# Enclosed benchtop CNC mill for plastic test specimens

**Who needs it, and why**
Plastics laboratories cut tensile and impact bars from sheet. They want to do it beside the testing machine, with a technician rather than a machinist.

**What it cuts**
- Sheet 2 to 4 mm thick, sawn to length. Both long edges are milled.
- ISO 527-2 type 1A: 170 long, 20 wide, waist 10 over 80, R24.
- ISO 179 bars: 80 x 10.
- Three house shapes (length / width / waist / parallel / radius): 125/14/9/50/R24, 170/23/13/70/R60, 210/37/19/80/R60.
- All five shapes in one loading, at least six blanks.
- Finished width within 0.2 mm. No liquid coolant and no melted edges.

**Ratings**
- 15 kg on the table, workholding included.
- 100 N sideways at the cutter, which covers the odd cut in aluminium.
- 20 mm/s on every axis.

**Where it stands**
- Bench space 1,000 wide, 1,000 deep and 900 high, closed.
- Mass 120 kg.
- Supply 230 V, 1,500 W.
- Compressed air at 6 bar through a DN 7.2 coupling.
- Chips go to the laboratory's vacuum cleaner, with a 44 mm nozzle.

**Safety**
- Closed while cutting, with the work in view from the front and both sides.
- It cannot be opened until the spindle stands still, and stays shut if power fails.
- Emergency stop within reach. Nothing may drop when power goes.

**Making**
- 60 a year, in small batches.
- The maker is a small machine builder in sheet and milled metal.
- No moulds or press tools. One fitter builds each machine.

**Design reasoning**

Positions are in mm: x from the machine's middle, y back from the control strip, z up from the bench.

**1. The blanks set the travel.** Eight stations stand side by side: three impact bars, two type 1A bars and one of each house shape. A 6 mm cutter going round them needs about 340 mm across and 243 mm front to back, with 5 mm of run-out at each end. I take 400 x 300. Height travel is 140, which takes the tip from the table top to 80 mm above the highest clamp screw.

**2. The table moves and the bridge stands.** A travelling gantry would save depth, but it must carry bridge and head together and be kept square by its drive. The 375 mm table sweeps 679 mm between its buffers, which fits ahead of the rear bulkhead at y 770. So the bridge is fixed between two 8 mm aluminium walls and the table runs under it.

**3. The whole head rises.** A 441 mm housing fixed to the cross carriage and centred on the bridge would hang about 58 mm over the table at all times. The clamped fixture is 60.5 mm high, so they would collide. I fix the Z saddle to the carriage and let rails, motor, housing and spindle travel together. At cutting height the housing then clears the clamp screws by 36 mm.

**4. One axis kit, three times.** Each axis has two supported 16 mm shafts, four open ball blocks, a 16 mm ball screw and a NEMA 23 stepper giving about 1 N·m running.
- X and Y, lead 10: 2π x 1 x 0.9 / 0.010 = 565 N against the 100 N cut. 20 mm/s is 120 rpm.
- Z, lead 4: 1,414 N against 100 N of cut and about 120 N of head. 20 mm/s is 300 rpm.
- A trapezoidal screw could hold the head unpowered, but brings backlash and wear. The ball screw runs back, so the Z motor has a spring-applied brake.
- Two angular-contact bearings take thrust at the motor end, and a floating bearing carries the far end. The motor takes no thrust.
- With the tip at the table, 100 N fore and aft acts 278 mm below the bridge's middle. Over shafts 154 apart that is 180 N, and 50 N of direct push makes it 230 N on the lower shaft, or 115 N a block. In Z it is 100 x 285 / 100 + 50 = 335 N on the lower pair, about 168 N a block. The overhanging head's weight comes on top, and the supplier's lift-off rating must cover it all.

**5. One extrusion for bed and bridge.** The section is 207 x 30 with a 7 mm skin under the rails. Solid plate would be nearly twice as heavy (6,210 against 3,470 mm²). With I about 3.7 x 10⁵ mm⁴ and the ends taken as hinged, the 764 mm bridge bends 100 x 764³ / (48 x 69,000 x 3.7 x 10⁵) = 0.04 mm. Twist and bearing play come on top. A milled shoulder aligns each master rail, and dowels set the screw parallel to it.

**6. Holding a 10 mm strip.** Vacuum fails: an 80 x 10 bar at 0.08 N/mm² is held down by 64 N, less than the side load. Each blank is clamped between a support and a bar, both with flanks 0.5 mm inside the finished edges, so the cutter passes both flanks in one clamping. Two M4 screws give about 700 N each. A flat bar would bow and leave the middle loose, so the underside is crowned. Steel inserts take the daily screwing, and a loose gauge sets 2 mm of stock outside the edge.

**7. Cutting without melting.** A 1,050 W router spindle gives 0.32 N·m, or 107 N at a 3 mm cutter radius. A vortex cooler blows cold air from the left, and a plain jet clears chips from the right. Both hang on the slide, so they stay aimed.

**8. Keeping chips off the shafts.** Sheet covers shut in all three axes. The saddles reach out through 20 mm slots on 12 mm ribs with wedge noses, which part rubber lips. Bellows would take length at both ends of travel.

**9. One hood, one lock.** Two doors would need two locks and a middle post in the view. The hood is 2 mm steel with a polycarbonate pane, and opens 85°.
- Open, its estimated 7 kg asks about 25 N·m. Two 150 N gas springs at a 137 mm lever give 41 N·m.
- The lock is thrown by a spring and drawn by a solenoid, so a power cut leaves it shut. A key at the rear frees it.
- The safety relay feeds the solenoid 15 s after the spindle contactor drops.
- Stop drops both contactors, removes motor torque and applies the brake.

**10. Leads and air.** Drives, supplies and controls sit on one plate behind the bridge. Spindle lead, Z motor lead and two air lines run side by side along the bridge and loop to the head, gripped at both ends. Regulator and valve hang outside the right wall, where the coupling can be reached.

**Making, at 60 a year**
- Walls: laser-cut aluminium, with dowel holes reamed and dowel slots milled.
- Covers, deck, roof and hood: laser and press brake. Flanges give stiffness without press tools.
- Bed, bridge, partition, table and slide plate: lengths of aluminium extrusion, machined where parts seat or pass through.
- Frame members: sawn flat bar, drilled in jigs.
- Saddles, bearing housings and fixture: milled aluminium. Supports and bars are hard anodised.
- Panes: routed polycarbonate, held by sleeves in oversize holes so they can grow.
- Bought: guides, screws, bearings, motors, spindle, lock, gas springs, air parts, and electrics other than the controller board.

**Assembly and service**
1. Build each axis on the bench. Tighten the master rail, run the saddle end to end, then tighten the second rail and nut block.
2. Join bed, cross members, sills and feet; add deck and table.
3. Lower the bridge with its glazed walls onto this base. Tap the bed square to the bridge in the cross members' clearance holes, then tighten.
4. Fit partition, bulkhead, head, fixture, electrics, control strip and air unit, then hood, roof and rear panels.
5. Grease the nuts through snap-in plugs. The Y motor lifts out through a deck hatch, the X motor through a window in the right wall. Six screws open the electrics.

**Check against the brief**
- Five shapes, six blanks: met, eight stations. The cutter's path along the leftmost bar's outer flank lies only 0.9 mm inside the X switch. That may trip sooner, so before release the stations must move right, where 59 mm is free. Sheet of 2 to 4 mm: met, as it stands 0.5 to 2.5 mm out of the nests.
- Width within 0.2 mm: to be tested. The steppers have no encoders, so a lost step goes unseen. The program must check its zero at the limit switches after each loading.
- No liquid: met. No melted edges: to be tested.
- 15 kg on the table: met. With up to 300 N of moving weight the bed bends about 0.13 mm and the cross members about 0.06 mm, and the cutter runs 1 mm below the blank.
- 100 N at the cutter: the axis drives meet it; guide rating and total deflection are to be tested, and so is the spindle's torque, whose 107 N leaves only 7% on an estimate.
- 20 mm/s: met on all axes.
- Space: met, about 898 x 880 x 800 over air valve, stop button and extraction port.
- Mass 120 kg: not shown; the estimate is about 118 kg. Roof, bulkhead, rear panel and service cover are 1.5 mm aluminium and weigh 5.5 kg. In steel they would weigh 16.0 kg and bring the machine to 128.7 kg: 128.7 - 16.0 + 5.5 = 118.2 kg. They are less stiff than steel, so rattle from fan and spindle has to be tested. With under 2 kg to spare on an estimate, the first machine must also be weighed.
- 230 V: met. 1,500 W: not shown, with 50 W to spare on an assumed efficiency. With a 500 W drive supply, spindle and supplies would be rated 1,050 + 500 + 60 = 1,610 W, though the axes rarely draw their share. So the drive supply is a 300 W one: at 90% efficiency the mains gives 1,050 + (300 + 60) / 0.9 = 1,450 W. Whether it carries all three axes starting at once is to be tested, and so is the draw at the mains inlet with the spindle fully loaded.
- Air coupling: met. 44 mm nozzle: not shown, since the port is bored to 44 with only a short lead-in and no clearance. The bore must be opened to suit the measured nozzle. Whether chips reach it, about 100 mm above the deck, is to be tested.
- Closed, with views from three sides: met.
- Opening only at standstill: to be tested, since the spindle must run down within 15 s. Shut without power: met.
- Emergency stop: met, on the front strip. Nothing drops: brake fitted, holding to be tested.
- 60 a year without moulds or press tools: met in the maker's shop. The axis and partition profiles need dies at the extruder. The buyer must be asked whether these are allowed; without them both sections must be redrawn. One fitter: not shown, since the bridge with its walls weighs over 30 kg. A hoist must be planned.
- Still open: the Z switches let the tip down to the bare table, so only the program keeps it off the fixture. The controller needs a lower limit at the cutting height, z 188.5, and a check of each path against the bars.

design.py (build123d, millimetres) builds the pieces and their assembly, and ends with product, the parts list, where each made piece names the folder of its shop programs. Its other words: bodies: what moves as one, the first standing still; joins: how the copies of a body hold; joints: a tree, each at 0 in the pose drawn; stops: copies that meet at the end of a range; loops: pins that close a linkage; couples: gears, screws, belts and cables; cables: drawn only; order: each copy with the way it comes from, and how far; show: about six seconds of the product at work; bends: pressed aside as the other moves; carries: the load of its use; yearly: how many are made in a year; spec: the ratings, loads, sizes and flows of such a product; drives: what moves each axis; tools: tool points with their payload; unit: two parts of one bought reducer or screw; tolerances: datums, sizes and fits that matter, by piece. Part 1 of 5:

FILE: design.py
"""Enclosed benchtop CNC mill for polymer test specimens: fixed bridge, table in Y, head in X, spindle slide in Z."""

import functools
import math
from collections import namedtuple

from build123d import *


# ---------------------------------------------------------------- standard sizes
INSERT_D, INSERT_L = 6, 8  # a steel insert for the M4 screws that are undone for every blank, set with thread locker
PITCH = {3: 0.5, 4: 0.7, 5: 0.8, 6: 1, 8: 1.25, 10: 1.5}
TAP_DRILL = {3: 2.5, 4: 3.3, 5: 4.2, 6: 5, 8: 6.8, 10: 8.5}
CLEARANCE = {3: 3.4, 4: 4.5, 5: 5.5, 6: 6.6}
COUNTERBORE = {5: 10, 6: 11}
CAP_HEAD = {3: 5.5, 4: 7, 5: 8.5, 6: 10}
HEX_KEY = {3: 2.5, 4: 3, 5: 4, 6: 5}
SUNK_HEAD = 2.24  # times the thread, ISO 10642
CLINCH = {4: (5.4, 7.9), 5: (6.4, 8.7)}  # shank and body of a press nut
DOWEL_D, DOWEL_L, DOWEL_TIGHT, DOWEL_SLIP = 5, 16, 4.98, 5.02
DOWEL_SLOT = 7  # long; for the second dowel of the fixture and of each bridge end
LEAD_IN, POCKET_R = 0.5, 6
SHEET = 1.5
LEFT, RIGHT, BACK, FORE, UP, DOWN = (-1, 0, 0), (1, 0, 0), (0, 1, 0), (0, -1, 0), (0, 0, 1), (0, 0, -1)
SIDES = (-1, 1)


def span(size, middle=0):
    return middle - size / 2, middle + size / 2


# ---------------------------------------------------------------- cabinet (x from the middle, y from the control strip, z from the bench)
WIDTH, DEPTH, BASE, ROOF = 780, 835, 30, 800
WALL_T = 8
OUTER, INNER, REAR = WIDTH / 2, WIDTH / 2 - WALL_T, DEPTH - SHEET
STRIP_T, STRIP_TOP = 2, 106
WINDOW = [(117, 148, 6), (586, 148, 20), (586, 302, 8), (515, 318, 8), (515, 568, 8), (582, 570, 8), (582, 590, 8), (508, 724, 8), (266, 724, 25)]
PANE_T, PANE_HOLE = 4, 7
SLEEVE_D, SLEEVE_HEAD, SLEEVE_T = 6, 12, 2  # headed sleeves take the screws' load off the panes, which can grow with heat
SIDE_PANE = [(84, 125, 4), (609, 125, 4), (609, 321, 4), (517, 321, 4), (517, 539, 4), (607, 539, 4), (607, 600, 4), (525, 749, 4), (257, 749, 4)]
PANE_SCREWS = [(140, 139), (350, 139), (560, 139), (595, 240), (565, 554), (490, 734), (290, 734), (141, 276)]
SILL_SCREWS = [(60 + 124 * k, 75) for k in range(7)]
ROOF_SCREWS = [(365, 788), (555, 788)]
BULKHEAD_SCREWS = [(744, 311), (783, 306), (783, 184)]
REAR_EDGE_Z = (130, 340, 550, 760)
ROOF_FRONT, ROOF_LIP, FLANGE = 309, 15, 25
ROOF_NUTS = [(x, REAR - SHEET, ROOF - 14) for x in (-250, 0, 250)]

CROSS_T, CROSS_H = 12, 70
FRAME_FRONT, FRAME_REAR = STRIP_T + CROSS_T, REAR - CROSS_T
SILL_T, SILL_Z, DECK_Z = 15, 55, 115
SILL_X = INNER - SILL_T / 2
CORNER_LOW, CORNER_HIGH = 63, 89
STRIP_SCREWS = [(x, 43) for x in (-342, -166, 166, 342)]
FLOOR_X = (-280, -130, 130, 280)
FOOT_X, FOOT_Y, FOOT_D = 325, (135, 745), 40
FOOT_BLOCK, FOOT_BOLTS = (77, 40), (-11, 11)
DECK_REAR = 770
DECK_SCREWS = [(s * SILL_X, y) for s in SIDES for y in (40, 250, 500, 745)]
DECK_RIB, DECK_RIB_X = (15, 10), 58.5  # two ribs carry the deck's strip between the slots, above the saddle's path
POST_Y, STUD_Y = (80, 664), (226, 372, 518)
POSTS, DECK_STUDS = ([(s * DECK_RIB_X, y) for s in SIDES for y in row] for row in (POST_Y, STUD_Y))
BEARER_Y, BEARER_FLANGE, BEARER_BOLTS, BEARER_Z = (110, 766), 18, (130, 438, 746), 45
BEARER_NUTS = [(s * 114, y) for s in SIDES for y in (126, 750)]
HATCH_W, HATCH_FRONT, HATCH_LAP = 70, 620, 15  # the Y motor is lifted out through it
HATCH_HOLES = [(s * 43, y) for s in SIDES for y in (660, 755)]

BUTTON_Z, BUTTON_PITCH, BUTTON_FACE, BUTTON_HOLE = 69, 27, (25, 18), 16.2
BUTTON_X = [2 + BUTTON_PITCH * k for k in range(-3, 4)]
STOP_AT, STOP_HOLE = (315, 71), 22.3
MEMBER_WINDOWS = [((-100, 104), span(28, BUTTON_Z))] + [(span(42, s * STOP_AT[0]), span(44, STOP_AT[1])) for s in SIDES]

# ---------------------------------------------------------------- hood (x across, s down its face from the top edge, n inward)
LEAN, HOOD_TOP_Y, HOOD_L, HOOD_T = 20, 252, 735, 2
SIN, COS = math.sin(math.radians(LEAN)), math.cos(math.radians(LEAN))
HOOD_HALF, HOOD_FLANGE, HOOD_GAP = 395, 20, 5
HOOD_WINDOW, HOOD_WINDOW_R = (315, 60, 669), 35
TAB_HALF, TAB_S = 54, 641
HOOD_PANE = (338, 36, 684)
HOOD_PANE_SCREWS = [(0, 52), (-322, 188), (322, 188), (-322, 544), (322, 544), (0, 649)]
PIVOT, HOOD_OPEN = (275, 779), 85
EAR = [(292, ROOF, 6), (292, 770, 6), (254, 746)]
JOURNAL_D, BUSH_D, BUSH_BORE = 8, 14, 5.3
HOOD_RAIL_X, HOOD_RAIL_S, HOOD_RAIL_N, HOOD_RAIL_SCREWS = (370, 381), (505, 709), 32, (517, 669)
HANDLE_S, HANDLE_SPAN, HANDLE_H, HANDLE_GAP, HANDLE_W, HANDLE_T, HANDLE_EDGE = 698, 128, 32, 23, 15, 11, 1.5
HOOD_EARTH = (-350, 496)
STRAP_TIE = (110, 8)  # holds the earth strap on the hood, where its slack loop begins
STRUT_X, STRUT_TOP, STRUT_FOOT, STRUT_EYE, STRUT_TUBE = 363, (150, 21), (560, 21), 8, 250
BUMPER_S = 700
HOOD_BAR_S, HOOD_BAR_N, HOOD_BAR_PIN = (690, 710), 12, (700, 7)
TONGUE_T, TONGUE_W, TONGUE_S, TONGUE_N, TONGUE_EYE = 3, 30, (690, 714), 64, 51
TONGUE_SCREWS = [(s * 8, 698) for s in SIDES]
LOCK_W, LOCK_Y, LOCK_Z, LOCK_SEAT = 100, (36, 76), (90, 130), 113  # under the handle, in a window of the deck
LOCK_SCREWS, LOCK_BLOCK_Y = [(s * 40, 66) for s in SIDES], (51, 81)

# ---------------------------------------------------------------- linear axes (x along the travel, z up from the rails' seat)
BEAM_W, BEAM_T, BEAM_SKIN, BEAM_BACK = 207, 30, 7, 4
BEAM_VOIDS = [(-97.5, -82.5), (-69.5, -30), (-17.5, 17.5), (30, 69.5), (82.5, 97.5)]
BEAM_PORTS, PORT_Z = (-76, -24, 24, 76), -18
SHOULDER = 2  # a milled edge beside each axis, against which its master rail lies
END_DOWELS, END_DOWEL_IN = [(v, -8) for v in (BEAM_PORTS[0], BEAM_PORTS[-1])], 11.5  # they locate the bridge in the walls
SHAFT_D, SHAFT_Z, RAIL_W, RAIL_FOOT, RAIL_BOLTS = 16, 25, 40, 5, 15  # SBR16
GUIDE, GUIDE_BOLTS = 45, (15, 16)  # SBR16UU: 45 square, its top 45 over the seat
SADDLE_T, SADDLE_SEAT, RIB_W, RIB_TIP, RIB_NOSE = 7, 3, 12, 1.5, 20
SADDLE_TOP = GUIDE + SADDLE_T
SADDLE_L, SADDLE_W, RIB_TOP = 240, 200, 72
TABLE_BOLTS, CARRIAGE_BOLTS, RIB_DOWEL = (-75, 0, 75), (-93, 93), 50
RIB_DOWEL_ZONE = 0.03  # true position of the dowel holes in a saddle and in what it carries
SCREW_D, SCREW_Z = 16, 21
NUT_D, NUT_FLANGE, NUT_BOLT, NUT_L = 28, (48, 40, 10), 13.4, {10: 57, 4: 40}  # DIN 69051 flange nut; its length by the lead
NUT_BLOCK, NUT_BLOCK_BOLTS = (40, 52, 43), (12, 21)
GREASE_Z, GREASE_PORT, GREASE_HOLE = 39, 8, 2.5  # a way across the nut block, above the shafts and between the guide blocks
ELBOW_Y, NOZZLE_HOLE = 35, 16  # the Y nut's nipple looks up through saddle, deck, table and fixture plate
HOUSING_L, HOUSING_W, HOUSING_TOP, HOUSING_FLANGE = 69, 60, 41, 10
HOUSING_WINDOW, HOUSING_BOLTS, HOUSING_SEAT, BOLT_Y = (-50, 31, 5.5), (-24, -44), 33, 22
THRUST, FLOATING = (12, 28, 8), (10, 26, 8)  # 7001 and 6000
NIP = 0.4  # the outer rings stand proud of their seat, so that the retainer clamps them
RETAINER, RETAINER_BOLTS = (5, 54, 38), (17, 13)
END_BLOCK, END_BOLT = (20, 60, 38), -14.5
HOUSING_DOWEL, END_DOWEL = sum(HOUSING_BOLTS) / 2, -5
BUFFER, BUFFER_PAD, BUFFER_Y = 10, 3, 20  # a hard pad on a steel core holds a stalled motor
NEMA_SIDE, NEMA_SPIGOT, NEMA_BOLT, MOTOR_L, BRAKE_L = 57.2, 38.1, 23.57, 79, 35  # NEMA 23
MOTOR_LEAD, MOTOR_POCKET, MOTOR_SOCKET = 66, 10, (8, 18, 6)
SENSOR, SENSOR_Y, SENSOR_BOLTS = (20, 8, 8), 31.6, (10, 16)  # 1.6 from the nut block; they are sure to switch at 2.4
OVERRUN = 2  # from each limit switch to its buffer
SLOT_W, SEAL_W, SEAL_T, SEAL_LAP, SEAL_SQUEEZE = 20, 48, 1, 10, 0.2
COUPLING_BOLTS, COUPLING_SEAT = [(-30.5, 8.5), (-13.5, 8.5)], 3.5


class Stage(namedtuple("Stage", "name frame pose low travel lead gauge blocks nut rail bolts sense", defaults=[1])):
    """One linear axis: the saddle's middle stands at pose, and runs from low through its travel; with sense -1 the saddle stands and the rails travel."""

    high = property(lambda a: a.low + a.travel + 2 * OVERRUN)
    stops = property(lambda a: [a.sense * (u - a.pose) for u in (a.low, a.high)])
    motor = property(lambda a: a.high + a.nut + NUT_BLOCK[0] / 2 + BUFFER + RETAINER[0] + HOUSING_L)
    end = property(lambda a: a.low + a.nut - NUT_BLOCK[0] / 2 - NUT_FLANGE[2] - BUFFER)
    pocket = property(lambda a: ((a.motor - HOUSING_FLANGE - 4, DEPTH), span(72)))  # open to the end, for the driver and to draw the motor
    sensors = property(lambda a: [(a.low + a.nut - NUT_BLOCK[0] / 2 - OVERRUN, SENSOR_Y), (a.high + a.nut + NUT_BLOCK[0] / 2 - 3 * OVERRUN, -SENSOR_Y)])
    rail_holes = property(lambda a: [(u, s * a.gauge + t * RAIL_BOLTS) for s in SIDES for u in a.bolts for t in SIDES])
    guides = property(lambda a: [(u * a.blocks, s * a.gauge) for s in SIDES for u in SIDES])
    guide_holes = property(lambda a: [p for g in a.guides for p in four(*GUIDE_BOLTS, *g)])
    nut_holes = property(lambda a: four(*NUT_BLOCK_BOLTS, a.nut))
    housing_holes = property(lambda a: [(a.motor + u, s * BOLT_Y) for u in HOUSING_BOLTS for s in SIDES])
    end_holes = property(lambda a: [(a.end + END_BOLT, s * BOLT_Y) for s in SIDES])
    sensor_holes = property(lambda a: [(u + bolt, v) for u, v in a.sensors for bolt in SENSOR_BOLTS])
    dowel_holes = property(lambda a: [(u, s * BOLT_Y) for u in (a.motor + HOUSING_DOWEL, a.end + END_DOWEL) for s in SIDES])
    datum = property(lambda a: a.gauge + RAIL_W / 2)


BRIDGE_Z, BRIDGE_FACE, BRIDGE_SEAT = 430, 520, 589
HEAD_X, HEAD_SEAT, TABLE_Y = 76, 445, 272
X = Stage("X", Plane((0, BRIDGE_SEAT, BRIDGE_Z), RIGHT, FORE).location, HEAD_X, -242, 400, 10, 77, 90, 32, (-365, 285), range(-345, 256, 150))
Y = Stage("Y", Plane((0, 0, BASE + BEAM_T), BACK, UP).location, TABLE_Y, 220, 300, 10, 77, 90, 32, (92, 652), range(147, 598, 150))
# The Z saddle stands on the carriage plate: the whole head rises with the spindle, and leaves the passage under the bridge free
Z = Stage("Z", Plane((HEAD_X, HEAD_SEAT, 0), UP, BACK).location, 437, 316, 140, 4, 56, 50, -15, (241, 535), range(305, 456, 150), -1)
STAGES = (X, Y, Z)

# ---------------------------------------------------------------- bridge and rear bay
BRIDGE_LOW, BRIDGE_HIGH = BRIDGE_Z - BEAM_W / 2 - SHEET, BRIDGE_Z + BEAM_W / 2 + SHEET
BRIDGE_BACK = BRIDGE_SEAT + BEAM_T
BRIDGE_SLOT, UPSTAND_TOP = (-366, 286), 564
COVER_SCREWS, COVER_SCREW_Y = (-340, -115, 115, 340), BRIDGE_SEAT + 12
SEAL_HOLES = [(-347, -19), (-347, 19), (-190, 19)]
SEAL_SCREWS = [(x, BRIDGE_Z + X.gauge + v) for x, v in SEAL_HOLES] + [(x, BRIDGE_Z - X.gauge + v) for x, v in SEAL_HOLES[:2]]
BEAM_LEADS, BEAM_LEAD_D = [(X.motor + MOTOR_LEAD, s * 52) for s in SIDES], 22
MOTOR_WINDOW = (span(59, BRIDGE_SEAT - SCREW_Z), (BRIDGE_Z - 42, BRIDGE_Z + 29.5))  # in the right wall: the X motor and its plug pass
BRIDGE_PLUG, DECK_PLUG = (-100, BRIDGE_SEAT - GREASE_Z), (-ELBOW_Y, 430)  # over the grease nipples of X and Y
PARTITION_Y, PARTITION_WEB, PARTITION_RIB = 611.5, 3.5, 13
PARTITION_PORTS, PARTITION_BAR, GROOVES = (555, 583, 708, 788), 748, (607, 657, 707, 757)
JUNCTION_X, JUNCTION_TOP = (250, 377), 568
JUNCTION_SCREWS = [(x, 543.5) for x in (262, 366)]
HARNESS_WINDOW = (314, 549, 76, 18)  # x, z, wide, high
PARTITION_WINDOW = (span(HARNESS_WINDOW[2], HARNESS_WINDOW[0]), span(HARNESS_WINDOW[3] + 12, HARNESS_WINDOW[1] + 6))
LIGHT_L, LIGHT_Z, LIGHT_BOLTS = 320, 220, (-140, 140)
CLIP_AT = [(7, 245), (7, 177)]
FILTER_AT, FILTER_BOLTS = (-285, 159), 35
PORT_AT, PORT_D, PORT_FLANGE, PORT_BOLTS = (205, 240), 50, (78, 10), 23
FAN_AT, FAN, FAN_BOLTS = (-220, 670), 120, 52.5
VENT_AT, INLET_AT, INLET_CUT = (220, 690), (-285, 290), (28, 48)
DATA_AT, RELEASE_AT = [(250 + 32 * k, 305) for k in range(4)], (-142, 150)  # the computer's four ports, and the lock's release
USB_A, HDMI_A, RJ45 = (12.5, 5.1), (14, 4.6), (11.9, 9)
SERVICE_WINDOW, SERVICE_COVER = (span(670), (345, 765)), (span(704), (330, 778))
SERVICE_SCREWS = [(s * 344, z) for s in SIDES for z in (360, 555, 750)]
REAR_EARTH, COVER_EARTH, ROOF_EARTH, BULKHEAD_EARTH, LUG_T = (-340, 305), (-300, 400), (-340, 786), (-350, 700), 2
WALL_EARTH, STRAP_EARTH, SPINE_EARTH = (700, 510), (365, 760), (60, 574)
LANES, LANE_Z = [578 - 12 * k for k in range(4)], 547  # the harness on the bridge: spindle, Z motor and two air lines
RELIEF_X, RELIEF_BOLTS, RELIEF_FOOT = 256, [(0, 40), (12, 40)], 4
AIR_Y, AIR_Z, AIR_LEG, AIR_T = (527, 600), (268, 444), 35, 3
AIR_TAB, AIR_EYE = 480, (545, 277)  # the bracket's tab shuts the X motor's window
AIR_SCREWS = [(580, 335), (580, 470)]
REGULATOR_Z, VALVE_Z, AIR_AXIS = 352, 402, 550
AIR_INLET, VALVE_INLET = (660, 690), (660, 520)  # holes in the right wall
AIR_RISER = (404, 556)  # from the regulator up through the valve
AIR_PLUG_X = 430  # room for a coupling of 27 and the fingers round it
AIR_TUBE = [(*AIR_RISER, 500), (416, 563, 537), (448, 570, 560), (464, 580, 583), (473, 590, 609), (471, 602, 636), (459, 625, 662), (428, 654, 685)]
LEAD_HOLE = 12  # for a snap bush

# The electronics plate, seen from behind (across, z, out of the plate)
BAY_T, BAY_HALF, BAY_TOP, BAY_FOOT = 3, 320, 760, 30
BAY_Y = PARTITION_Y + PARTITION_RIB
BAY = Plane((0, BAY_Y + BAY_T, 0), LEFT, BACK).location
BAY_SCREWS, BAY_FOOT_Y = (-300, 100, 300), BAY_Y + 20
SUPPLY_AT, SUPPLY, SUPPLY_BOLTS, EAR_T = (188, 650), (230, 127, 41), (121, 25), 3
DRIVER_AT, DRIVER, DRIVER_BOLT = [(u, 666) for u in (-250, -200, -150)], (34, 104, 75), 56
BOARD_AT, BOARD, BOARD_BOLTS, STANDOFF_L = (-25, 655), (160, 100, 1.6), (75, 45), 12
HEADER_ROWS = {40: ("X driver", "Y driver", "Z driver", "X limits", "Y limits", "Z limits", "Fan"), -40: ("Panel", "Light", "Valve", "Brake", "Spindle", "Safety", "Power")}
HEADER_U = {40: (-58, -41, -23, -4, 15, 36, 56), -40: (-52, -31, -18, -3, 16, 39, 60)}
HEADERS = {name: (u, v) for v, row in HEADER_ROWS.items() for name, u in zip(row, HEADER_U[v])}  # no two have the same series and number of pins
BOARD_HOLE, HEADER_H, NANO_AT, NANO_USB = 3.2, 7, (-48, 0), (-70, 0, 12)
DIN_Z, DIN_SPAN, DIN_BOLTS = 440, (-70, 300), (-60, 290)
PC_AT, PC, PC_BOLTS = (-200, 430), (150, 105, 50), (81, 30)
MODULES = {
    "Terminal block": (245, 50, 56, 48), "Breaker": (195, 18, 85, 70), "Control supply": (150, 40, 90, 100), "Contactor": (97, 45, 58, 57),
    "Spindle contactor": (49, 45, 58, 57), "Safety relay": (-5, 45, 99, 114), "Spindle relay": (-42, 18, 90, 70),
}

# ---------------------------------------------------------------- table and fixture (from the table's middle)
TABLE, TABLE_Z = (600, 375, 20), BASE + BEAM_T + RIB_TOP
TABLE_TOP = TABLE_Z + TABLE[2]
TABLE_SLOTS, SLOT_PITCH, T_SLOT = 15, 25, (8, 3, 14, 9.5)  # mouth, lip, width and depth: for M6 slot nuts
TABLE_SEAT, TABLE_GROOVE = 4.5, 7
FIXTURE, FIXTURE_AT = (450, 280, 12), (-48, -12.5)
FIXTURE_BOLTS = [(FIXTURE_AT[0] + s * 213, y) for s in SIDES for y in (-125, 100)]
FIXTURE_DOWELS, FIXTURE_PIN = [(x, FIXTURE_AT[1]) for x, _ in FIXTURE_BOLTS[::2]], 6  # the fixture goes back to the same zero
FIXTURE_TOP = TABLE_TOP + FIXTURE[2]
SUPPORT_H, BAR_H, NEST, BLANK_T, BAR_END = 27, 15, 1.5, 4, 12.5  # the bar clamps any blank of 2 to 4, which stands out of its nest
CLAMP_FORCE, BAR_MODULUS, BAR_HOLE = 700, 69000, 4.3  # N of each screw at 0.6 N m; N/mm2
GAUGE, GAUGE_AT, GAUGE_POCKET, GAUGE_STEP = (160, 35, 10), (-16, 98), (169, 36, 3), (24, 2.5)
Bar = namedtuple("Bar", "length width waist gauge radius")  # support and clamp bar stand 0.5 inside the specimen's outline
IMPACT, SMALL, TENSILE, WIDE, HEAVY = Bar(108, 9, 9, 0, 0), Bar(152, 13, 8, 50, 24.5), Bar(198, 19, 9, 80, 24.5), Bar(198, 22, 12, 70, 60.5), Bar(238, 36, 18, 80, 60.5)
STATIONS = [(IMPACT, -231, -108), (WIDE, -191, -121), (HEAVY, -128, -124), (IMPACT, -73, -116), (IMPACT, -41, -116), (SMALL, -3, -121), (TENSILE, 40, -147), (TENSILE, 88, -147)]  # x, front end

# ---------------------------------------------------------------- head (x from its middle)
CARRIAGE, CARRIAGE_R = (246, 182, 12), 8
CARRIAGE_Y = BRIDGE_SEAT - RIB_TOP - CARRIAGE[2]
HEAD_W, HEAD_FACE, HEAD_Z = 166, 431, (233, 674)
SPINE_T, CAP_T, BACK_T, BACK_GAP = 10, 8, 3, 1.5
HEAD_BACK = CARRIAGE_Y - BACK_GAP
HEAD_ROOM = HEAD_BACK - BACK_T - HEAD_SEAT
BACK_SCREWS, BACK_WINDOW = [(s * 20, z) for s in SIDES for z in (HEAD_Z[0] + 5, HEAD_Z[1] - 5)], (span(56), (560, 650))
SPINE_W = HEAD_W - 2 * SHEET
SPINE_BOLT_X, SPINE_BOLT_Z = 53, (269, 301)  # the slide plate on the spine
SPINE_BOLTS, SPINE_DOWELS = [(z, s * SPINE_BOLT_X) for z in SPINE_BOLT_Z for s in SIDES], [(sum(SPINE_BOLT_Z) / 2, s * SPINE_BOLT_X) for s in SIDES]
CAP_BOLTS, HEAD_SCREWS = (-70, 70), (270, 440, 640)
PLUG_AT, PLUG_D, PLUG_HOLE, LEFT_PLUG = (-12, 518), 22, 19, (478, 450)
RIGHT_PLUG = (HEAD_SEAT + GREASE_Z, 430)  # before the Z nut's grease nipple
Z_SADDLE, Z_RIB, Z_RIB_NOSE, Z_RIB_Y, Z_RIB_TOP, Z_RIB_BOLTS = (2 * Z.blocks + GUIDE, 158), span(120), 13, Z.gauge, CARRIAGE_Y - HEAD_SEAT, span(80)
Z_SLOT = (Z.low + Z_RIB[0] - 4, Z.high + Z_RIB[1] + 4)
SLIDE, SLIDE_LOW = (125, 20, 220), 231
SLIDE_FACE = HEAD_SEAT - SPINE_T - SLIDE[1]
SLIDE_SEAT = 8
TOOL_Y, COLLAR_D, CLAMP_H = 378, 43, 20  # the 43 mm collar of router spindles
CLAMP_W, CLAMP_FRONT, CLAMP_FOOT, CLAMP_SLIT = 72, 345, 12, 2
CLAMP_BOLT, CLAMP_DOWEL, PINCH_X, PINCH_SEAT = 50, 25, 28.5, 7
CLAMP_Z = SLIDE_LOW + CLAMP_H / 2
SPINDLE, SPINDLE_R, SPINDLE_Z = (66, 68), 26, (251, 275, 364, 484)
COLLET_Z, CUTTER_D, CUTTER_TIP, CORD_Y, GUARD_L = (199, 221), 6, 173, 359, 82
CAP_SEAM, CAP_VENTS = [(-40, 466), (40, 406)], (-19, -14, -9)
CORD_ENTRY = 20  # down to the motor's terminals
COLLET_THREAD, COLLET_SEAT = 16, COLLET_Z[0] + 6
COLLET_TAPER = [(9, COLLET_SEAT), (7, COLLET_Z[1])]
NOZZLE_Y, NOZZLE_BOLT, NOZZLE_BOLTS_Z = 402, 53, (435.5, 445.5)
VORTEX_X, VORTEX_D, VALVE_X = -95, 10, 62
HOLDER_X, HOLDER_Z, HOLDER_CAP, HOLDER_BOLTS = (-118, -43), (430, 451), 10, (-108, -82)
LEFT_HOSE = [(-95, 402, 372), (-99, 407, 357), (-108, 417, 346), (-120, 429, 338), (-127, 436, 327), (-126, 431, 313), (-121, 422, 300), (-115, 413, 286), (-108, 405, 273), (-100, 398, 261), (-91, 393, 249), (-80, 388, 240), (-68, 384, 233), (-55, 381, 224)]
RIGHT_HOSE = [(62, 402, 378), (65, 402, 363), (72, 401, 349), (82, 400, 337), (94, 398, 326), (107, 397, 317), (120, 395, 308), (132, 394, 298), (144, 392, 288), (155, 391, 276), (165, 390, 264), (173, 389, 251), (170, 387, 238), (156, 385, 234), (141, 384, 231), (126, 383, 228), (111, 382, 225), (96, 381, 221), (82, 380, 217)]
FITTING_L, HOSE_BORE = 16, 4.6
HOSE_SPIGOT, HOSE_SOCKET = [(6.6, -5), (7.7, -3.2), (7.7, -2.5), (7, -2.5), (7, 0)], [(7, 0), (7, 2.5), (7.8, 2.5), (7.8, 6)]  # a bead snaps into a groove
VALVE_PORTS, COOLER_PORT, COOLER_FEED = (421, 431), 410, (VALVE_X - 2, NOZZLE_Y + 8, HOLDER_Z[1])
LEFT_NOZZLE, RIGHT_NOZZLE = (14, 33), (9, 41)
COOLER_MOUTH, VALVE_MOUTH = LEFT_HOSE[0][2] + FITTING_L, RIGHT_HOSE[0][2] + FITTING_L
SPINE_WINDOW = ((Z.pocket[0][0], HEAD_Z[1] - CAP_T - 2), span(80))
BOX_X, BOX_Z, BOX_T, BOX_BOLTS = (42, 80), (602, 648), 25, (596, 654)
SOCKET_AT, SOCKET_TILT, SOCKET_D, BRACKET_T = (136, 445, 560), 45, 26, 3
SOCKET_CLIP, CLIP_W, CLIP_FOOT = -18, 12, 20  # on the coupler's half, which is pulled out of it to unplug
SOCKET_SCREW = (SOCKET_AT[0] - SOCKET_CLIP * math.sin(math.radians(SOCKET_TILT)), SOCKET_AT[2] + SOCKET_CLIP * math.cos(math.radians(SOCKET_TILT)))
SPINE_NOTCH = (span(32, SOCKET_SCREW[1]), (SPINE_W / 2 - 3, SPINE_W))  # the cover's press nuts pass here
SHELF_X, SHELF_Z, SHELF_BOLTS = 0, 648, (-50, -62)  # carries the harness's strain relief behind the head
TIE_Z, BUNDLE_AT, GLAND_Z = (482, 397), (109, 482), 657


# ---------------------------------------------------------------- features
def four(a, b, u=0, v=0):
    return [(u + s * a, v + t * b) for s in SIDES for t in SIDES]


def at_x(x, points):
    return [(x, *p) for p in points]


def at_y(y, points):
    return [(p[0], y, p[1]) for p in points]


def at_z(z, points):
    return [(*p, z) for p in points]


def on_hood(s, n=0):
    """y and z of a point of the shut hood."""
    return HOOD_TOP_Y - s * SIN + n * COS, ROOF - s * COS - n * SIN


def facing(point, way):
    return Plane(origin=point, z_dir=way).location


def outline(corners):
    """A sketch through corners (u, v), or (u, v, radius)."""
    with BuildSketch() as sketch:
        Polygon(*[c[:2] for c in corners], align=None)
        for c in corners:
            if len(c) > 2 and c[2]:
                fillet(sketch.vertices().sort_by_distance((c[0], c[1], 0))[0], c[2])
    return sketch.sketch


def rectangle(u, v, radius=0):
    return outline([(u[0], v[0], radius), (u[1], v[0], radius), (u[1], v[1], radius), (u[0], v[1], radius)])


def oblong(long, wide):
    with BuildSketch() as sketch:
        SlotOverall(long, wide)
    return sketch.sketch


def bent(line, t=SHEET):
    """The section of a folded sheet that lies to the left of line; the inside radius is one thickness."""
    points = [Vector(*p) for p in line]
    ways = [(b - a).normalized() for a, b in zip(points, points[1:])]
    near, far = [], []
    for p, a, b in zip(points, ways[:1] + ways, ways + ways[-1:]):
        q = p + Vector(-a.Y - b.Y, a.X + b.X) * (t / (1 + a.dot(b)))
        turn = a.cross(b).Z
        radii = (0, 0) if abs(turn) < 1e-6 else (2 * t, t) if turn > 0 else (t, 2 * t)
        near.append((p.X, p.Y, radii[0]))
        far.append((q.X, q.Y, radii[1]))
    return outline(near + far[::-1])


def prism(sketch, axis, limits, mode=Mode.ADD):
    """Extrudes a sketch along x (drawn in y, z), y (x, z) or z (x, y)."""
    low, high = sorted(limits)
    plane = {"x": Plane.YZ.offset(low), "y": Plane.XZ.offset(-high), "z": Plane.XY.offset(low)}[axis]
    extrude(plane * sketch, high - low, dir=plane.z_dir, mode=mode)


def block(x, y, z, mode=Mode.ADD):
    with Locations((sum(x) / 2, sum(y) / 2, sum(z) / 2)):
        Box(abs(x[1] - x[0]), abs(y[1] - y[0]), abs(z[1] - z[0]), mode=mode)


def turned(profile, points=((0, 0, 0),), way=UP, mode=Mode.ADD):
    """A body of revolution through (diameter, distance) at each point, along way."""
    corners = [(0, 0, profile[0][1])] * (profile[0][0] > 0) + [(d / 2, 0, h) for d, h in profile] + [(0, 0, profile[-1][1])] * (profile[-1][0] > 0)
    solid = Solid.revolve(Face(Wire.make_polygon(corners)), 360, Axis.Z)
    with Locations(*[facing(p, way) for p in points]):
        add(solid, mode=mode)


def rod(d, limits, points=((0, 0, 0),), way=UP, mode=Mode.ADD):
    turned([(d, limits[0]), (d, limits[1])], points, way, mode)


def hexagon(across, limits, point=(0, 0, 0), way=UP, mode=Mode.ADD):
    r = across / math.sqrt(3)
    plane = Plane(origin=point, z_dir=way).offset(limits[0])
    extrude(plane * outline([(r * math.cos(k * math.pi / 3), r * math.sin(k * math.pi / 3)) for k in range(6)]), limits[1] - limits[0], dir=way, mode=mode)


def drilled(points, way, d, depth):
    rod(d, (0, depth), points, way, Mode.SUBTRACT)


def cleared(points, way, m, depth):
    drilled(points, way, CLEARANCE[m], depth)


def tapped(points, way, m, depth):
    """A blind thread, with the tap drill's room under it."""
    core, floor = TAP_DRILL[m], depth + 1.6 * PITCH[m]
    turned([(m, 0), (m, depth), (core, depth), (core, floor), (0, floor + 0.3 * core)], points, way, Mode.SUBTRACT)


def counterbored(points, way, m, seat, depth):
    turned([(COUNTERBORE[m], 0), (COUNTERBORE[m], seat), (CLEARANCE[m], seat), (CLEARANCE[m], depth)], points, way, Mode.SUBTRACT)


def countersunk(points, way, m, depth):
    turned([(SUNK_HEAD * m, 0), (CLEARANCE[m], (SUNK_HEAD * m - CLEARANCE[m]) / 2), (CLEARANCE[m], depth)], points, way, Mode.SUBTRACT)


def reamed(points, way, d, depth, blind=False):
    """A dowel hole with its lead-in."""
    floor = [(d - 0.2, depth), (d - 0.2, depth + 0.5), (0, depth + 0.5 + 0.3 * (d - 0.2))] if blind else []
    turned([(d + 2 * LEAD_IN, 0), (d, LEAD_IN), (d, depth), *floor], points, way, Mode.SUBTRACT)


def dowel_pair(points, way, depth, blind=False):
    """A reamed hole for the first dowel, and for the second a slot that points at it."""
    first, second = map(Vector, points)
    reamed([first], way, DOWEL_SLIP, depth, blind)
    mouth = Plane(second, second - first, way)
    extrude(mouth * oblong(DOWEL_SLOT, DOWEL_SLIP), depth, mode=Mode.SUBTRACT)
    extrude(mouth * oblong(DOWEL_SLOT + 2 * LEAD_IN, DOWEL_SLIP + 2 * LEAD_IN), LEAD_IN, taper=45, mode=Mode.SUBTRACT)


def t_slot(middle, face, inward):
    mouth, lip, wide, deep = T_SLOT
    half = [(mouth / 2, 0), (mouth / 2, lip), (wide / 2, lip, 1), (wide / 2, deep, 1)]
    return outline([(middle + c[0], face + inward * c[1], *c[2:]) for c in half] + [(middle - c[0], face + inward * c[1], *c[2:]) for c in half[::-1]])


# ---------------------------------------------------------------- cabinet
BRIDGE_BOLTS = [(BRIDGE_SEAT - PORT_Z, BRIDGE_Z + v) for v in BEAM_PORTS]
BRIDGE_DOWELS, BRIDGE_DOWEL_DEPTH = [(BRIDGE_SEAT - z, BRIDGE_Z + v) for v, z in END_DOWELS], DOWEL_L - END_DOWEL_IN + 0.5
PARTITION_BOLTS = [(PARTITION_Y + PARTITION_RIB / 2, z) for z in PARTITION_PORTS]
BED_BOLTS = [(v, BASE + BEAM_T + PORT_Z) for v in BEAM_PORTS]
BED_SEAT = 6.5  # cap screws in clearance holes: the bed is tapped square to the bridge before they are tightened
FLOOR_SCREWS = [(x, y) for x in FLOOR_X for y in (STRIP_T + CROSS_T / 2, REAR - CROSS_T / 2)]
FEET = [(s * FOOT_X, y) for s in SIDES for y in FOOT_Y]


def side_wall(side):
    inward, outward = (-side, 0, 0), (side, 0, 0)
    top, low = HOOD_TOP_Y + HOOD_GAP / COS, ROOF - (HOOD_TOP_Y + HOOD_GAP / COS - STRIP_T) * COS / SIN
    with BuildPart() as wall:
        prism(outline([(STRIP_T, BASE), (REAR, BASE), (REAR, ROOF), (top, ROOF, 20), (STRIP_T, low)]), "x", (side * INNER, side * OUTER))
        prism(outline(WINDOW), "x", (side * INNER, side * OUTER), Mode.SUBTRACT)
        countersunk(at_x(side * OUTER, SILL_SCREWS + BRIDGE_BOLTS + PARTITION_BOLTS), inward, 6, WALL_T)
        countersunk(at_x(side * OUTER, ROOF_SCREWS + BULKHEAD_SCREWS), inward, 5, WALL_T)
        drilled(at_x(side * OUTER, [PIVOT, on_hood(*STRUT_TOP)]), inward, 5, WALL_T)
        tapped(at_x(side * INNER, PANE_SCREWS + [WALL_EARTH] + [STRAP_EARTH] * (side < 0)), outward, 4, 5.1)
        tapped([(side * (INNER + WALL_T / 2), REAR, z) for z in REAR_EDGE_Z], FORE, 4, 10)
        dowel_pair(at_x(side * INNER, BRIDGE_DOWELS), outward, BRIDGE_DOWEL_DEPTH, blind=True)
        if side > 0:
            prism(rectangle(*MOTOR_WINDOW, 4), "x", (INNER, OUTER), Mode.SUBTRACT)
            drilled(at_x(OUTER, AIR_SCREWS), inward, 5, WALL_T)
            drilled(at_x(OUTER, [AIR_INLET]), inward, 10, WALL_T)
            drilled(at_x(OUTER, [VALVE_INLET]), inward, LEAD_HOLE, WALL_T)
    return wall.part


def make_left_wall():
    return side_wall(-1)


def make_right_wall():
    return side_wall(1)


def make_side_pane():
    with BuildPart() as pane:
        prism(outline(SIDE_PANE), "x", (0, PANE_T))
        drilled(at_x(0, PANE_SCREWS), RIGHT, PANE_HOLE, PANE_T)
    return pane.part


def make_pane_sleeve():
    with BuildPart() as sleeve:
        turned([(SLEEVE_D, 0), (SLEEVE_D, PANE_T), (SLEEVE_HEAD, PANE_T), (SLEEVE_HEAD, PANE_T + SLEEVE_T)])
        drilled([(0, 0, 0)], UP, 4.3, PANE_T + SLEEVE_T)
    return sleeve.part


def make_sill():
    with BuildPart() as sill:
        block(span(SILL_T), (FRAME_FRONT, FRAME_REAR), (SILL_Z, DECK_Z))
        drilled(at_x(-SILL_T / 2, SILL_SCREWS), RIGHT, 6, SILL_T)
        for y, way in ((FRAME_FRONT, BACK), (FRAME_REAR, FORE)):
            tapped([(0, y, CORNER_LOW), (0, y, CORNER_HIGH)], way, 5, 15)
        tapped([(0, y + d, SILL_Z) for y in FOOT_Y for d in FOOT_BOLTS], UP, 6, 14)
        tapped([(0, y, DECK_Z) for x, y in DECK_SCREWS if x > 0], DOWN, 4, 10)
    return sill.part


def make_cross_member():
    with BuildPart() as member:
        block((-INNER, INNER), (0, CROSS_T), (BASE, BASE + CROSS_H))
        for x, z in MEMBER_WINDOWS:
            prism(rectangle(x, z, POCKET_R), "y", (0, CROSS_T), Mode.SUBTRACT)
        counterbored(at_y(0, BED_BOLTS), BACK, 6, BED_SEAT, CROSS_T)
        countersunk([(s * SILL_X, 0, CORNER_LOW) for s in SIDES], BACK, 5, CROSS_T)
        cleared([(s * SILL_X, 0, CORNER_HIGH) for s in SIDES], BACK, 5, CROSS_T)
        drilled(at_y(0, STRIP_SCREWS), BACK, 4, CROSS_T)
        tapped([(x, CROSS_T / 2, BASE) for x in FLOOR_X], UP, 4, 10)
    return member.part


def make_foot_block():
    with BuildPart() as foot:
        block((INNER - FOOT_BLOCK[0], INNER), span(FOOT_BLOCK[1]), (BASE, SILL_Z))
        counterbored([(SILL_X, d, BASE) for d in FOOT_BOLTS], UP, 6, 7, SILL_Z - BASE)
        drilled([(FOOT_X, 0, BASE)], UP, 8, SILL_Z - BASE)
    return foot.part


def make_floor():
    with BuildPart() as floor:
        prism(rectangle((1 - INNER, INNER - 1), (STRIP_T + 1, REAR - 1), 3), "z", (BASE - SHEET, BASE))
        cleared(at_z(BASE, FLOOR_SCREWS), DOWN, 4, SHEET)
        drilled(at_z(BASE, FEET), DOWN, 9, SHEET)
    return floor.part


DECK_SLOT = (Y.low - SADDLE_L / 2 - 4, Y.high + SADDLE_L / 2 + 4)
DECK_TOP = DECK_Z + SHEET


def make_deck():
    with BuildPart() as deck:
        block((0.5 - INNER, INNER - 0.5), (FRAME_FRONT + 2 * SHEET, DECK_REAR - 0.5), (DECK_Z, DECK_TOP))
        prism(bent([(FRAME_FRONT + 10, DECK_TOP), (FRAME_FRONT, DECK_TOP), (FRAME_FRONT, DECK_Z - 14)]), "x", span(2 * (INNER - SILL_T - 1)))
        for side in SIDES:
            prism(rectangle(span(SLOT_W, side * Y.gauge), DECK_SLOT, 1), "z", (DECK_Z, DECK_TOP), Mode.SUBTRACT)
        for x, y in ((span(LOCK_W + 2), (LOCK_Y[0] - 1, LOCK_Y[1] + 1)), (span(HATCH_W), (HATCH_FRONT, REAR))):
            prism(rectangle(x, y, 3), "z", (DECK_Z, DECK_TOP), Mode.SUBTRACT)
        cleared(at_z(DECK_Z, DECK_SCREWS + BEARER_NUTS + POSTS), UP, 4, SHEET)
        drilled(at_z(DECK_Z, DECK_STUDS), UP, 4, SHEET)
        drilled(at_z(DECK_Z, [DECK_PLUG]), UP, PLUG_HOLE, SHEET)
        drilled(at_z(DECK_Z, HATCH_HOLES), UP, CLINCH[4][0], SHEET)
    return deck.part


def make_deck_hatch():
    with BuildPart() as hatch:
        prism(rectangle(span(HATCH_W + 2 * HATCH_LAP), (HATCH_FRONT - HATCH_LAP, DECK_REAR - 0.5), 4), "z", (DECK_TOP, DECK_TOP + SHEET))
        cleared(at_z(DECK_TOP, HATCH_HOLES), UP, 4, SHEET)
    return hatch.part


def make_deck_rib():
    wide, high = DECK_RIB
    with BuildPart() as rib:
        block(span(wide), (POST_Y[0] - 8, POST_Y[1] + 8), (0, high))
        cleared([(0, y, 0) for y in POST_Y + STUD_Y], UP, 4, high)
    return rib.part


def make_deck_bearer():
    """Stands along the bed: it carries the deck beside its slot, and keeps chips from the guides."""
    side = BEAM_W / 2
    with BuildPart() as bearer:
        prism(bent([(side + BEARER_FLANGE, DECK_Z), (side, DECK_Z), (side, BEARER_Z - 10)]), "y", BEARER_Y)
        cleared([(side, y, BEARER_Z) for y in BEARER_BOLTS], RIGHT, 4, SHEET)
        drilled(at_z(DECK_Z, BEARER_NUTS[2:]), DOWN, CLINCH[4][0], SHEET)
    return bearer.part


def make_lock_block():
    with BuildPart() as spacer:
        block(span(LOCK_W), LOCK_BLOCK_Y, (BASE + BEAM_T, LOCK_Z[0]))
        cleared(at_z(LOCK_Z[0], LOCK_SCREWS), DOWN, 5, LOCK_Z[0] - BASE - BEAM_T)
    return spacer.part


def rib_flank(run, nose):
    """One side of a saddle's rib: a wedge at each end parts the seal's lips."""
    return [(run[0], RIB_TIP / 2), (run[0] + nose, RIB_W / 2), (run[1] - nose, RIB_W / 2), (run[1], RIB_TIP / 2)]


def mirrored(side, middle=0):
    return outline([(u, middle + v) for u, v in side] + [(u, middle - v) for u, v in side[::-1]])


def seal(slot, rib, nose=RIB_NOSE, run=None, holes=()):
    """Rubber lips behind a slot, as they lie where the saddle's rib parts them."""
    side = [(slot[0] + 1, 0.1), (rib[0] - 3, 0.1), *rib_flank(rib, nose), (rib[1] + 3, 0.1), (slot[1] - 1, 0.1)]
    with BuildPart() as strip:
        block(run or (slot[0] - SEAL_LAP, slot[1] + SEAL_LAP), span(SEAL_W), (0, SEAL_T))
        prism(mirrored(side), "z", (0, SEAL_T), Mode.SUBTRACT)
        if holes:
            cleared(at_z(0, holes), UP, 3, SEAL_T)
    return strip.part


def make_deck_seal():
    return seal(DECK_SLOT, span(SADDLE_L, Y.pose))


def make_bridge_seal():
    return seal(BRIDGE_SLOT, span(SADDLE_L, X.pose), holes=SEAL_HOLES)


def make_head_seal():
    """The head's lower cap clamps the end that the chips reach."""
    return seal(Z_SLOT, [Z.pose + u for u in Z_RIB], Z_RIB_NOSE, (HEAD_Z[0], BACK_WINDOW[1][0]))


def make_control_strip():
    with BuildPart() as strip:
        block((-OUTER, OUTER), (0, STRIP_T), (BASE, STRIP_TOP - 2 * STRIP_T))
        prism(bent([(FRAME_FRONT - 0.5, STRIP_TOP), (0, STRIP_TOP), (0, BASE)], STRIP_T), "x", span(2 * INNER - 1))
        drilled([(x, 0, BUTTON_Z) for x in BUTTON_X], BACK, BUTTON_HOLE, STRIP_T)
        drilled(at_y(0, [STOP_AT]), BACK, STOP_HOLE, STRIP_T)
        cleared(at_y(0, STRIP_SCREWS), BACK, 4, STRIP_T)
        cleared([(s * SILL_X, 0, CORNER_HIGH) for s in SIDES], BACK, 5, STRIP_T)
    return strip.part


def make_roof():
    edge, under = 2 * SHEET, ROOF - FLANGE
    with BuildPart() as roof:
        prism(bent([(REAR, under), (REAR, ROOF), (ROOF_FRONT, ROOF), (ROOF_FRONT, ROOF - ROOF_LIP)]), "x", (edge - INNER, INNER - edge))
        for run in ((ROOF_FRONT + edge, PARTITION_Y - 2), (BAY_Y + 2, REAR - edge)):
            prism(bent([(INNER, under), (INNER, ROOF), (-INNER, ROOF), (-INNER, under)]), "y", run)
        for side in SIDES:
            drilled(at_x(side * INNER, ROOF_SCREWS), (-side, 0, 0), CLINCH[5][0], SHEET)
        drilled(ROOF_NUTS, BACK, CLINCH[4][0], SHEET)
        cleared(at_y(REAR, [ROOF_EARTH]), FORE, 4, SHEET)
    return roof.part


def make_partition():
    low, back = BRIDGE_HIGH - SHEET, PARTITION_Y + PARTITION_WEB
    with BuildPart() as partition:
        block((-INNER, INNER), (PARTITION_Y, back), (low, ROOF - SHEET))
        for z in (*PARTITION_PORTS, PARTITION_BAR):
            prism(rectangle((PARTITION_Y + 1, BAY_Y), span(PARTITION_RIB, z), 2), "x", (-INNER, INNER))
        for z in GROOVES:
            block((-INNER, INNER), (PARTITION_Y, PARTITION_Y + 0.8), span(2, z), Mode.SUBTRACT)
        drilled(at_x(-INNER, PARTITION_BOLTS), RIGHT, TAP_DRILL[6], 2 * INNER)
        for side in SIDES:
            drilled(at_x(side * INNER, PARTITION_BOLTS), (-side, 0, 0), 6, 15)
        prism(rectangle(*PARTITION_WINDOW, POCKET_R), "y", (PARTITION_Y, BAY_Y), Mode.SUBTRACT)
        cleared(at_y(PARTITION_Y, JUNCTION_SCREWS), BACK, 4, PARTITION_WEB)
        tapped([(x, BAY_Y, PARTITION_BAR) for x in BAY_SCREWS], FORE, 5, 8.5)
    return partition.part


LIGHT_HOLES, LIGHT_LEAD = [(x, LIGHT_Z) for x in LIGHT_BOLTS], (-100, LIGHT_Z)
FILTER_HOLES = [(FILTER_AT[0] + s * FILTER_BOLTS, FILTER_AT[1]) for s in SIDES]


def make_bulkhead():
    edge, front, back = 2 * SHEET, BRIDGE_BACK + 0.5, DECK_REAR + SHEET
    with BuildPart() as bulkhead:
        prism(bent([(back, DECK_Z + 1), (back, BRIDGE_LOW), (front + SHEET, BRIDGE_LOW), (front + SHEET, BRIDGE_LOW + 15)]), "x", (edge - INNER, INNER - edge))
        prism(bent([(INNER, BRIDGE_LOW - FLANGE), (INNER, BRIDGE_LOW), (-INNER, BRIDGE_LOW), (-INNER, BRIDGE_LOW - FLANGE)]), "y", (front + edge, back - edge - 3))
        prism(bent([(-INNER, back + FLANGE), (-INNER, DECK_REAR), (INNER, DECK_REAR), (INNER, back + FLANGE)]), "z", (DECK_Z + 1, BRIDGE_LOW - edge - 3))
        for side in SIDES:
            drilled(at_x(side * INNER, BULKHEAD_SCREWS), (-side, 0, 0), CLINCH[5][0], SHEET)
        drilled([(x, BAY_FOOT_Y, BRIDGE_LOW) for x in BAY_SCREWS], DOWN, CLINCH[5][0], SHEET)
        cleared(at_z(BRIDGE_LOW, [BULKHEAD_EARTH]), DOWN, 4, SHEET)
        cleared(at_y(DECK_REAR, LIGHT_HOLES + CLIP_AT + FILTER_HOLES), BACK, 4, SHEET)
        drilled(at_y(DECK_REAR, [LIGHT_LEAD]), BACK, LEAD_HOLE, SHEET)
        drilled(at_y(DECK_REAR, [PORT_AT]), BACK, PORT_D + 1, SHEET)
    return bulkhead.part


REAR_SCREWS = [(s * (INNER + WALL_T / 2), z) for s in SIDES for z in REAR_EDGE_Z] + [(x, z) for x, _, z in ROOF_NUTS] + STRIP_SCREWS


def make_rear_panel():
    with BuildPart() as panel:
        prism(rectangle((-OUTER, OUTER), (BASE, ROOF), 2), "y", (REAR, DEPTH))
        prism(rectangle(*SERVICE_WINDOW, 8), "y", (REAR, DEPTH), Mode.SUBTRACT)
        prism(rectangle(span(INLET_CUT[0], INLET_AT[0]), span(INLET_CUT[1], INLET_AT[1]), 0.8), "y", (REAR, DEPTH), Mode.SUBTRACT)
        cleared(at_y(REAR, REAR_SCREWS + four(PORT_BOLTS, PORT_BOLTS, *PORT_AT) + [REAR_EARTH]), BACK, 4, SHEET)
        cleared([(s * SILL_X, REAR, CORNER_HIGH) for s in SIDES], BACK, 5, SHEET)
        for points, d in (([PORT_AT], PORT_D + 0.5), (DATA_AT + [RELEASE_AT], STOP_HOLE), ([ROOF_EARTH], 9), (SERVICE_SCREWS, CLINCH[4][0])):
            drilled(at_y(REAR, points), BACK, d, SHEET)
    return panel.part


FAN_HOLES, COVER_BACK = four(FAN_BOLTS, FAN_BOLTS, *FAN_AT), DEPTH + SHEET

def make_service_cover():
    """Opens the whole electronics plate; the fan's lead and the earth lead are long enough to stand it beside the machine."""
    with BuildPart() as cover:
        prism(rectangle(*SERVICE_COVER, 6), "y", (DEPTH, COVER_BACK))
        with BuildSketch(Plane.XZ.offset(-COVER_BACK)):
            with Locations(VENT_AT), GridLocations(56, 10, 3, 10):
                SlotOverall(48, 4)
            with Locations(FAN_AT):
                Circle(FAN / 2 - 2)
        extrude(amount=SHEET, mode=Mode.SUBTRACT)
        cleared(at_y(DEPTH, SERVICE_SCREWS + FAN_HOLES + [COVER_EARTH]), BACK, 4, SHEET)
    return cover.part


PORT_REACH = DEPTH - DECK_REAR
PORT_OUTSIDE = [(PORT_D - 2, -PORT_REACH), (PORT_D, 1 - PORT_REACH), (PORT_D, 0), (PORT_FLANGE[0], 0), (PORT_FLANGE[0], PORT_FLANGE[1] - 1), (PORT_FLANGE[0] - 2, PORT_FLANGE[1])]
PORT_INSIDE = [(PORT_D - 6, -PORT_REACH), (PORT_D - 6, PORT_FLANGE[1] - 1), (PORT_D - 4, PORT_FLANGE[1])]


def make_extraction_port():
    """Takes a 44 mm vacuum nozzle; its tube reaches through the bulkhead."""
    with BuildPart() as port:
        turned(PORT_OUTSIDE)
        turned(PORT_INSIDE, mode=Mode.SUBTRACT)
        drilled(at_z(0, four(PORT_BOLTS, PORT_BOLTS)), UP, 4, PORT_FLANGE[1])
    return port.part


LANE_MIDDLE = sum(LANES) / len(LANES)
RELIEF_HOLES = [(RELIEF_X + u, LANE_MIDDLE + v) for u, v in RELIEF_BOLTS]


def make_bridge_cover():
    edge, half = 2 * SHEET, INNER - 0.5
    with BuildPart() as cover:
        prism(bent([(PARTITION_Y - edge, BRIDGE_HIGH), (BRIDGE_FACE, BRIDGE_HIGH), (BRIDGE_FACE, BRIDGE_LOW), (BRIDGE_BACK - 1, BRIDGE_LOW)]), "x", (-half, half))
        prism(bent([(BRIDGE_SEAT, BRIDGE_HIGH - SHEET), (PARTITION_Y, BRIDGE_HIGH - SHEET), (PARTITION_Y, UPSTAND_TOP)]), "x", (-half, JUNCTION_X[0] - 2))
        for side in SIDES:
            prism(rectangle(BRIDGE_SLOT, span(SLOT_W, BRIDGE_Z + side * X.gauge), 1), "y", (BRIDGE_FACE, BRIDGE_FACE + SHEET), Mode.SUBTRACT)
            cleared([(x, COVER_SCREW_Y, BRIDGE_Z + side * BEAM_W / 2) for x in COVER_SCREWS], (0, 0, side), 4, SHEET)
        cleared(at_y(BRIDGE_FACE, SEAL_SCREWS), BACK, 3, SHEET)
        cleared(at_z(BRIDGE_HIGH, RELIEF_HOLES), DOWN, 4, SHEET)
        drilled(at_z(BRIDGE_LOW, [BRIDGE_PLUG]), UP, PLUG_HOLE, SHEET)
    return cover.part


def make_junction_cover():
    (left, right), edge, front, low = JUNCTION_X, 2 * SHEET, BRIDGE_FACE + 1, BRIDGE_HIGH + 0.5
    x, z, wide, high = HARNESS_WINDOW
    with BuildPart() as cover:
        prism(bent([(PARTITION_Y, low), (PARTITION_Y, JUNCTION_TOP), (front, JUNCTION_TOP), (front, low)]), "x", (left + edge, right))
        prism(bent([(right, JUNCTION_TOP), (left, JUNCTION_TOP), (left, JUNCTION_TOP - 12)]), "y", (front + edge, PARTITION_Y - edge))
        prism(rectangle(span(wide, x), (low - 5, z + high / 2), 3), "y", (PARTITION_Y - SHEET, PARTITION_Y), Mode.SUBTRACT)
        drilled(at_y(PARTITION_Y, JUNCTION_SCREWS), FORE, CLINCH[4][0], SHEET)
    return cover.part


AIR_UNIT_BOLTS = [(OUTER + x, z) for z in (REGULATOR_Z, VALVE_Z) for x in (16, 28)]


def make_air_bracket():
    with BuildPart() as bracket:
        prism(bent([(OUTER, AIR_Y[1]), (OUTER, AIR_Y[0]), (OUTER + AIR_LEG, AIR_Y[0])], AIR_T), "z", AIR_Z)
        prism(rectangle((AIR_Y[0] + 3 * AIR_T, AIR_Y[1]), (AIR_Z[1] - 10, AIR_TAB), 4), "x", (OUTER, OUTER + AIR_T))
        cleared(at_x(OUTER, AIR_SCREWS), RIGHT, 5, AIR_T)
        drilled(at_x(OUTER, [AIR_EYE]), RIGHT, 7, AIR_T)
        cleared(at_y(AIR_Y[0], AIR_UNIT_BOLTS), BACK, 4, AIR_T)
    return bracket.part


SUPPLY_HOLES, PC_HOLES, BOARD_HOLES = four(*SUPPLY_BOLTS, *SUPPLY_AT), four(*PC_BOLTS, *PC_AT), four(*BOARD_BOLTS, *BOARD_AT)
DRIVER_HOLES = [(u, z + s * DRIVER_BOLT) for u, z in DRIVER_AT for s in SIDES]
DIN_HOLES = [(u, DIN_Z) for u in DIN_BOLTS]


def make_electronics_plate():
    def seen(points):
        return [(-u, BAY_Y, z) for u, z in points]

    with BuildPart() as plate:
        prism(bent([(BAY_Y, BAY_TOP), (BAY_Y, BRIDGE_LOW), (BAY_Y + BAY_FOOT, BRIDGE_LOW)], BAY_T), "x", (-BAY_HALF, BAY_HALF))
        prism(rectangle((JUNCTION_X[0], BAY_HALF + 10), span(44, HARNESS_WINDOW[1] + 4), 5), "y", (BAY_Y, BAY_Y + BAY_T), Mode.SUBTRACT)
        cleared([(x, BAY_Y, PARTITION_BAR) for x in BAY_SCREWS], BACK, 5, BAY_T)
        cleared([(x, BAY_FOOT_Y, BRIDGE_LOW) for x in BAY_SCREWS], UP, 5, BAY_T)
        drilled(seen(SUPPLY_HOLES + PC_HOLES + DRIVER_HOLES + DIN_HOLES), BACK, CLINCH[4][0], BAY_T)
        drilled(seen(BOARD_HOLES), BACK, 4.2, BAY_T)
    return plate.part


def make_controller_board():
    with BuildPart() as board:
        block(span(BOARD[0]), span(BOARD[1]), (0, BOARD[2]))
        drilled(at_z(0, four(*BOARD_BOLTS)), UP, BOARD_HOLE, BOARD[2])
    return board.part


# ---------------------------------------------------------------- hood
HOOD = Plane((0, HOOD_TOP_Y, ROOF), RIGHT, (0, COS, -SIN)).location  # x, s, n
INWARD, OUTWARD = (0, COS, -SIN), (0, -COS, SIN)
HOOD_RAIL_HOLES = [(side * sum(HOOD_RAIL_X) / 2, s) for side in SIDES for s in HOOD_RAIL_SCREWS]
HANDLE_HOLES = [(side * HANDLE_SPAN / 2, HANDLE_S) for side in SIDES]
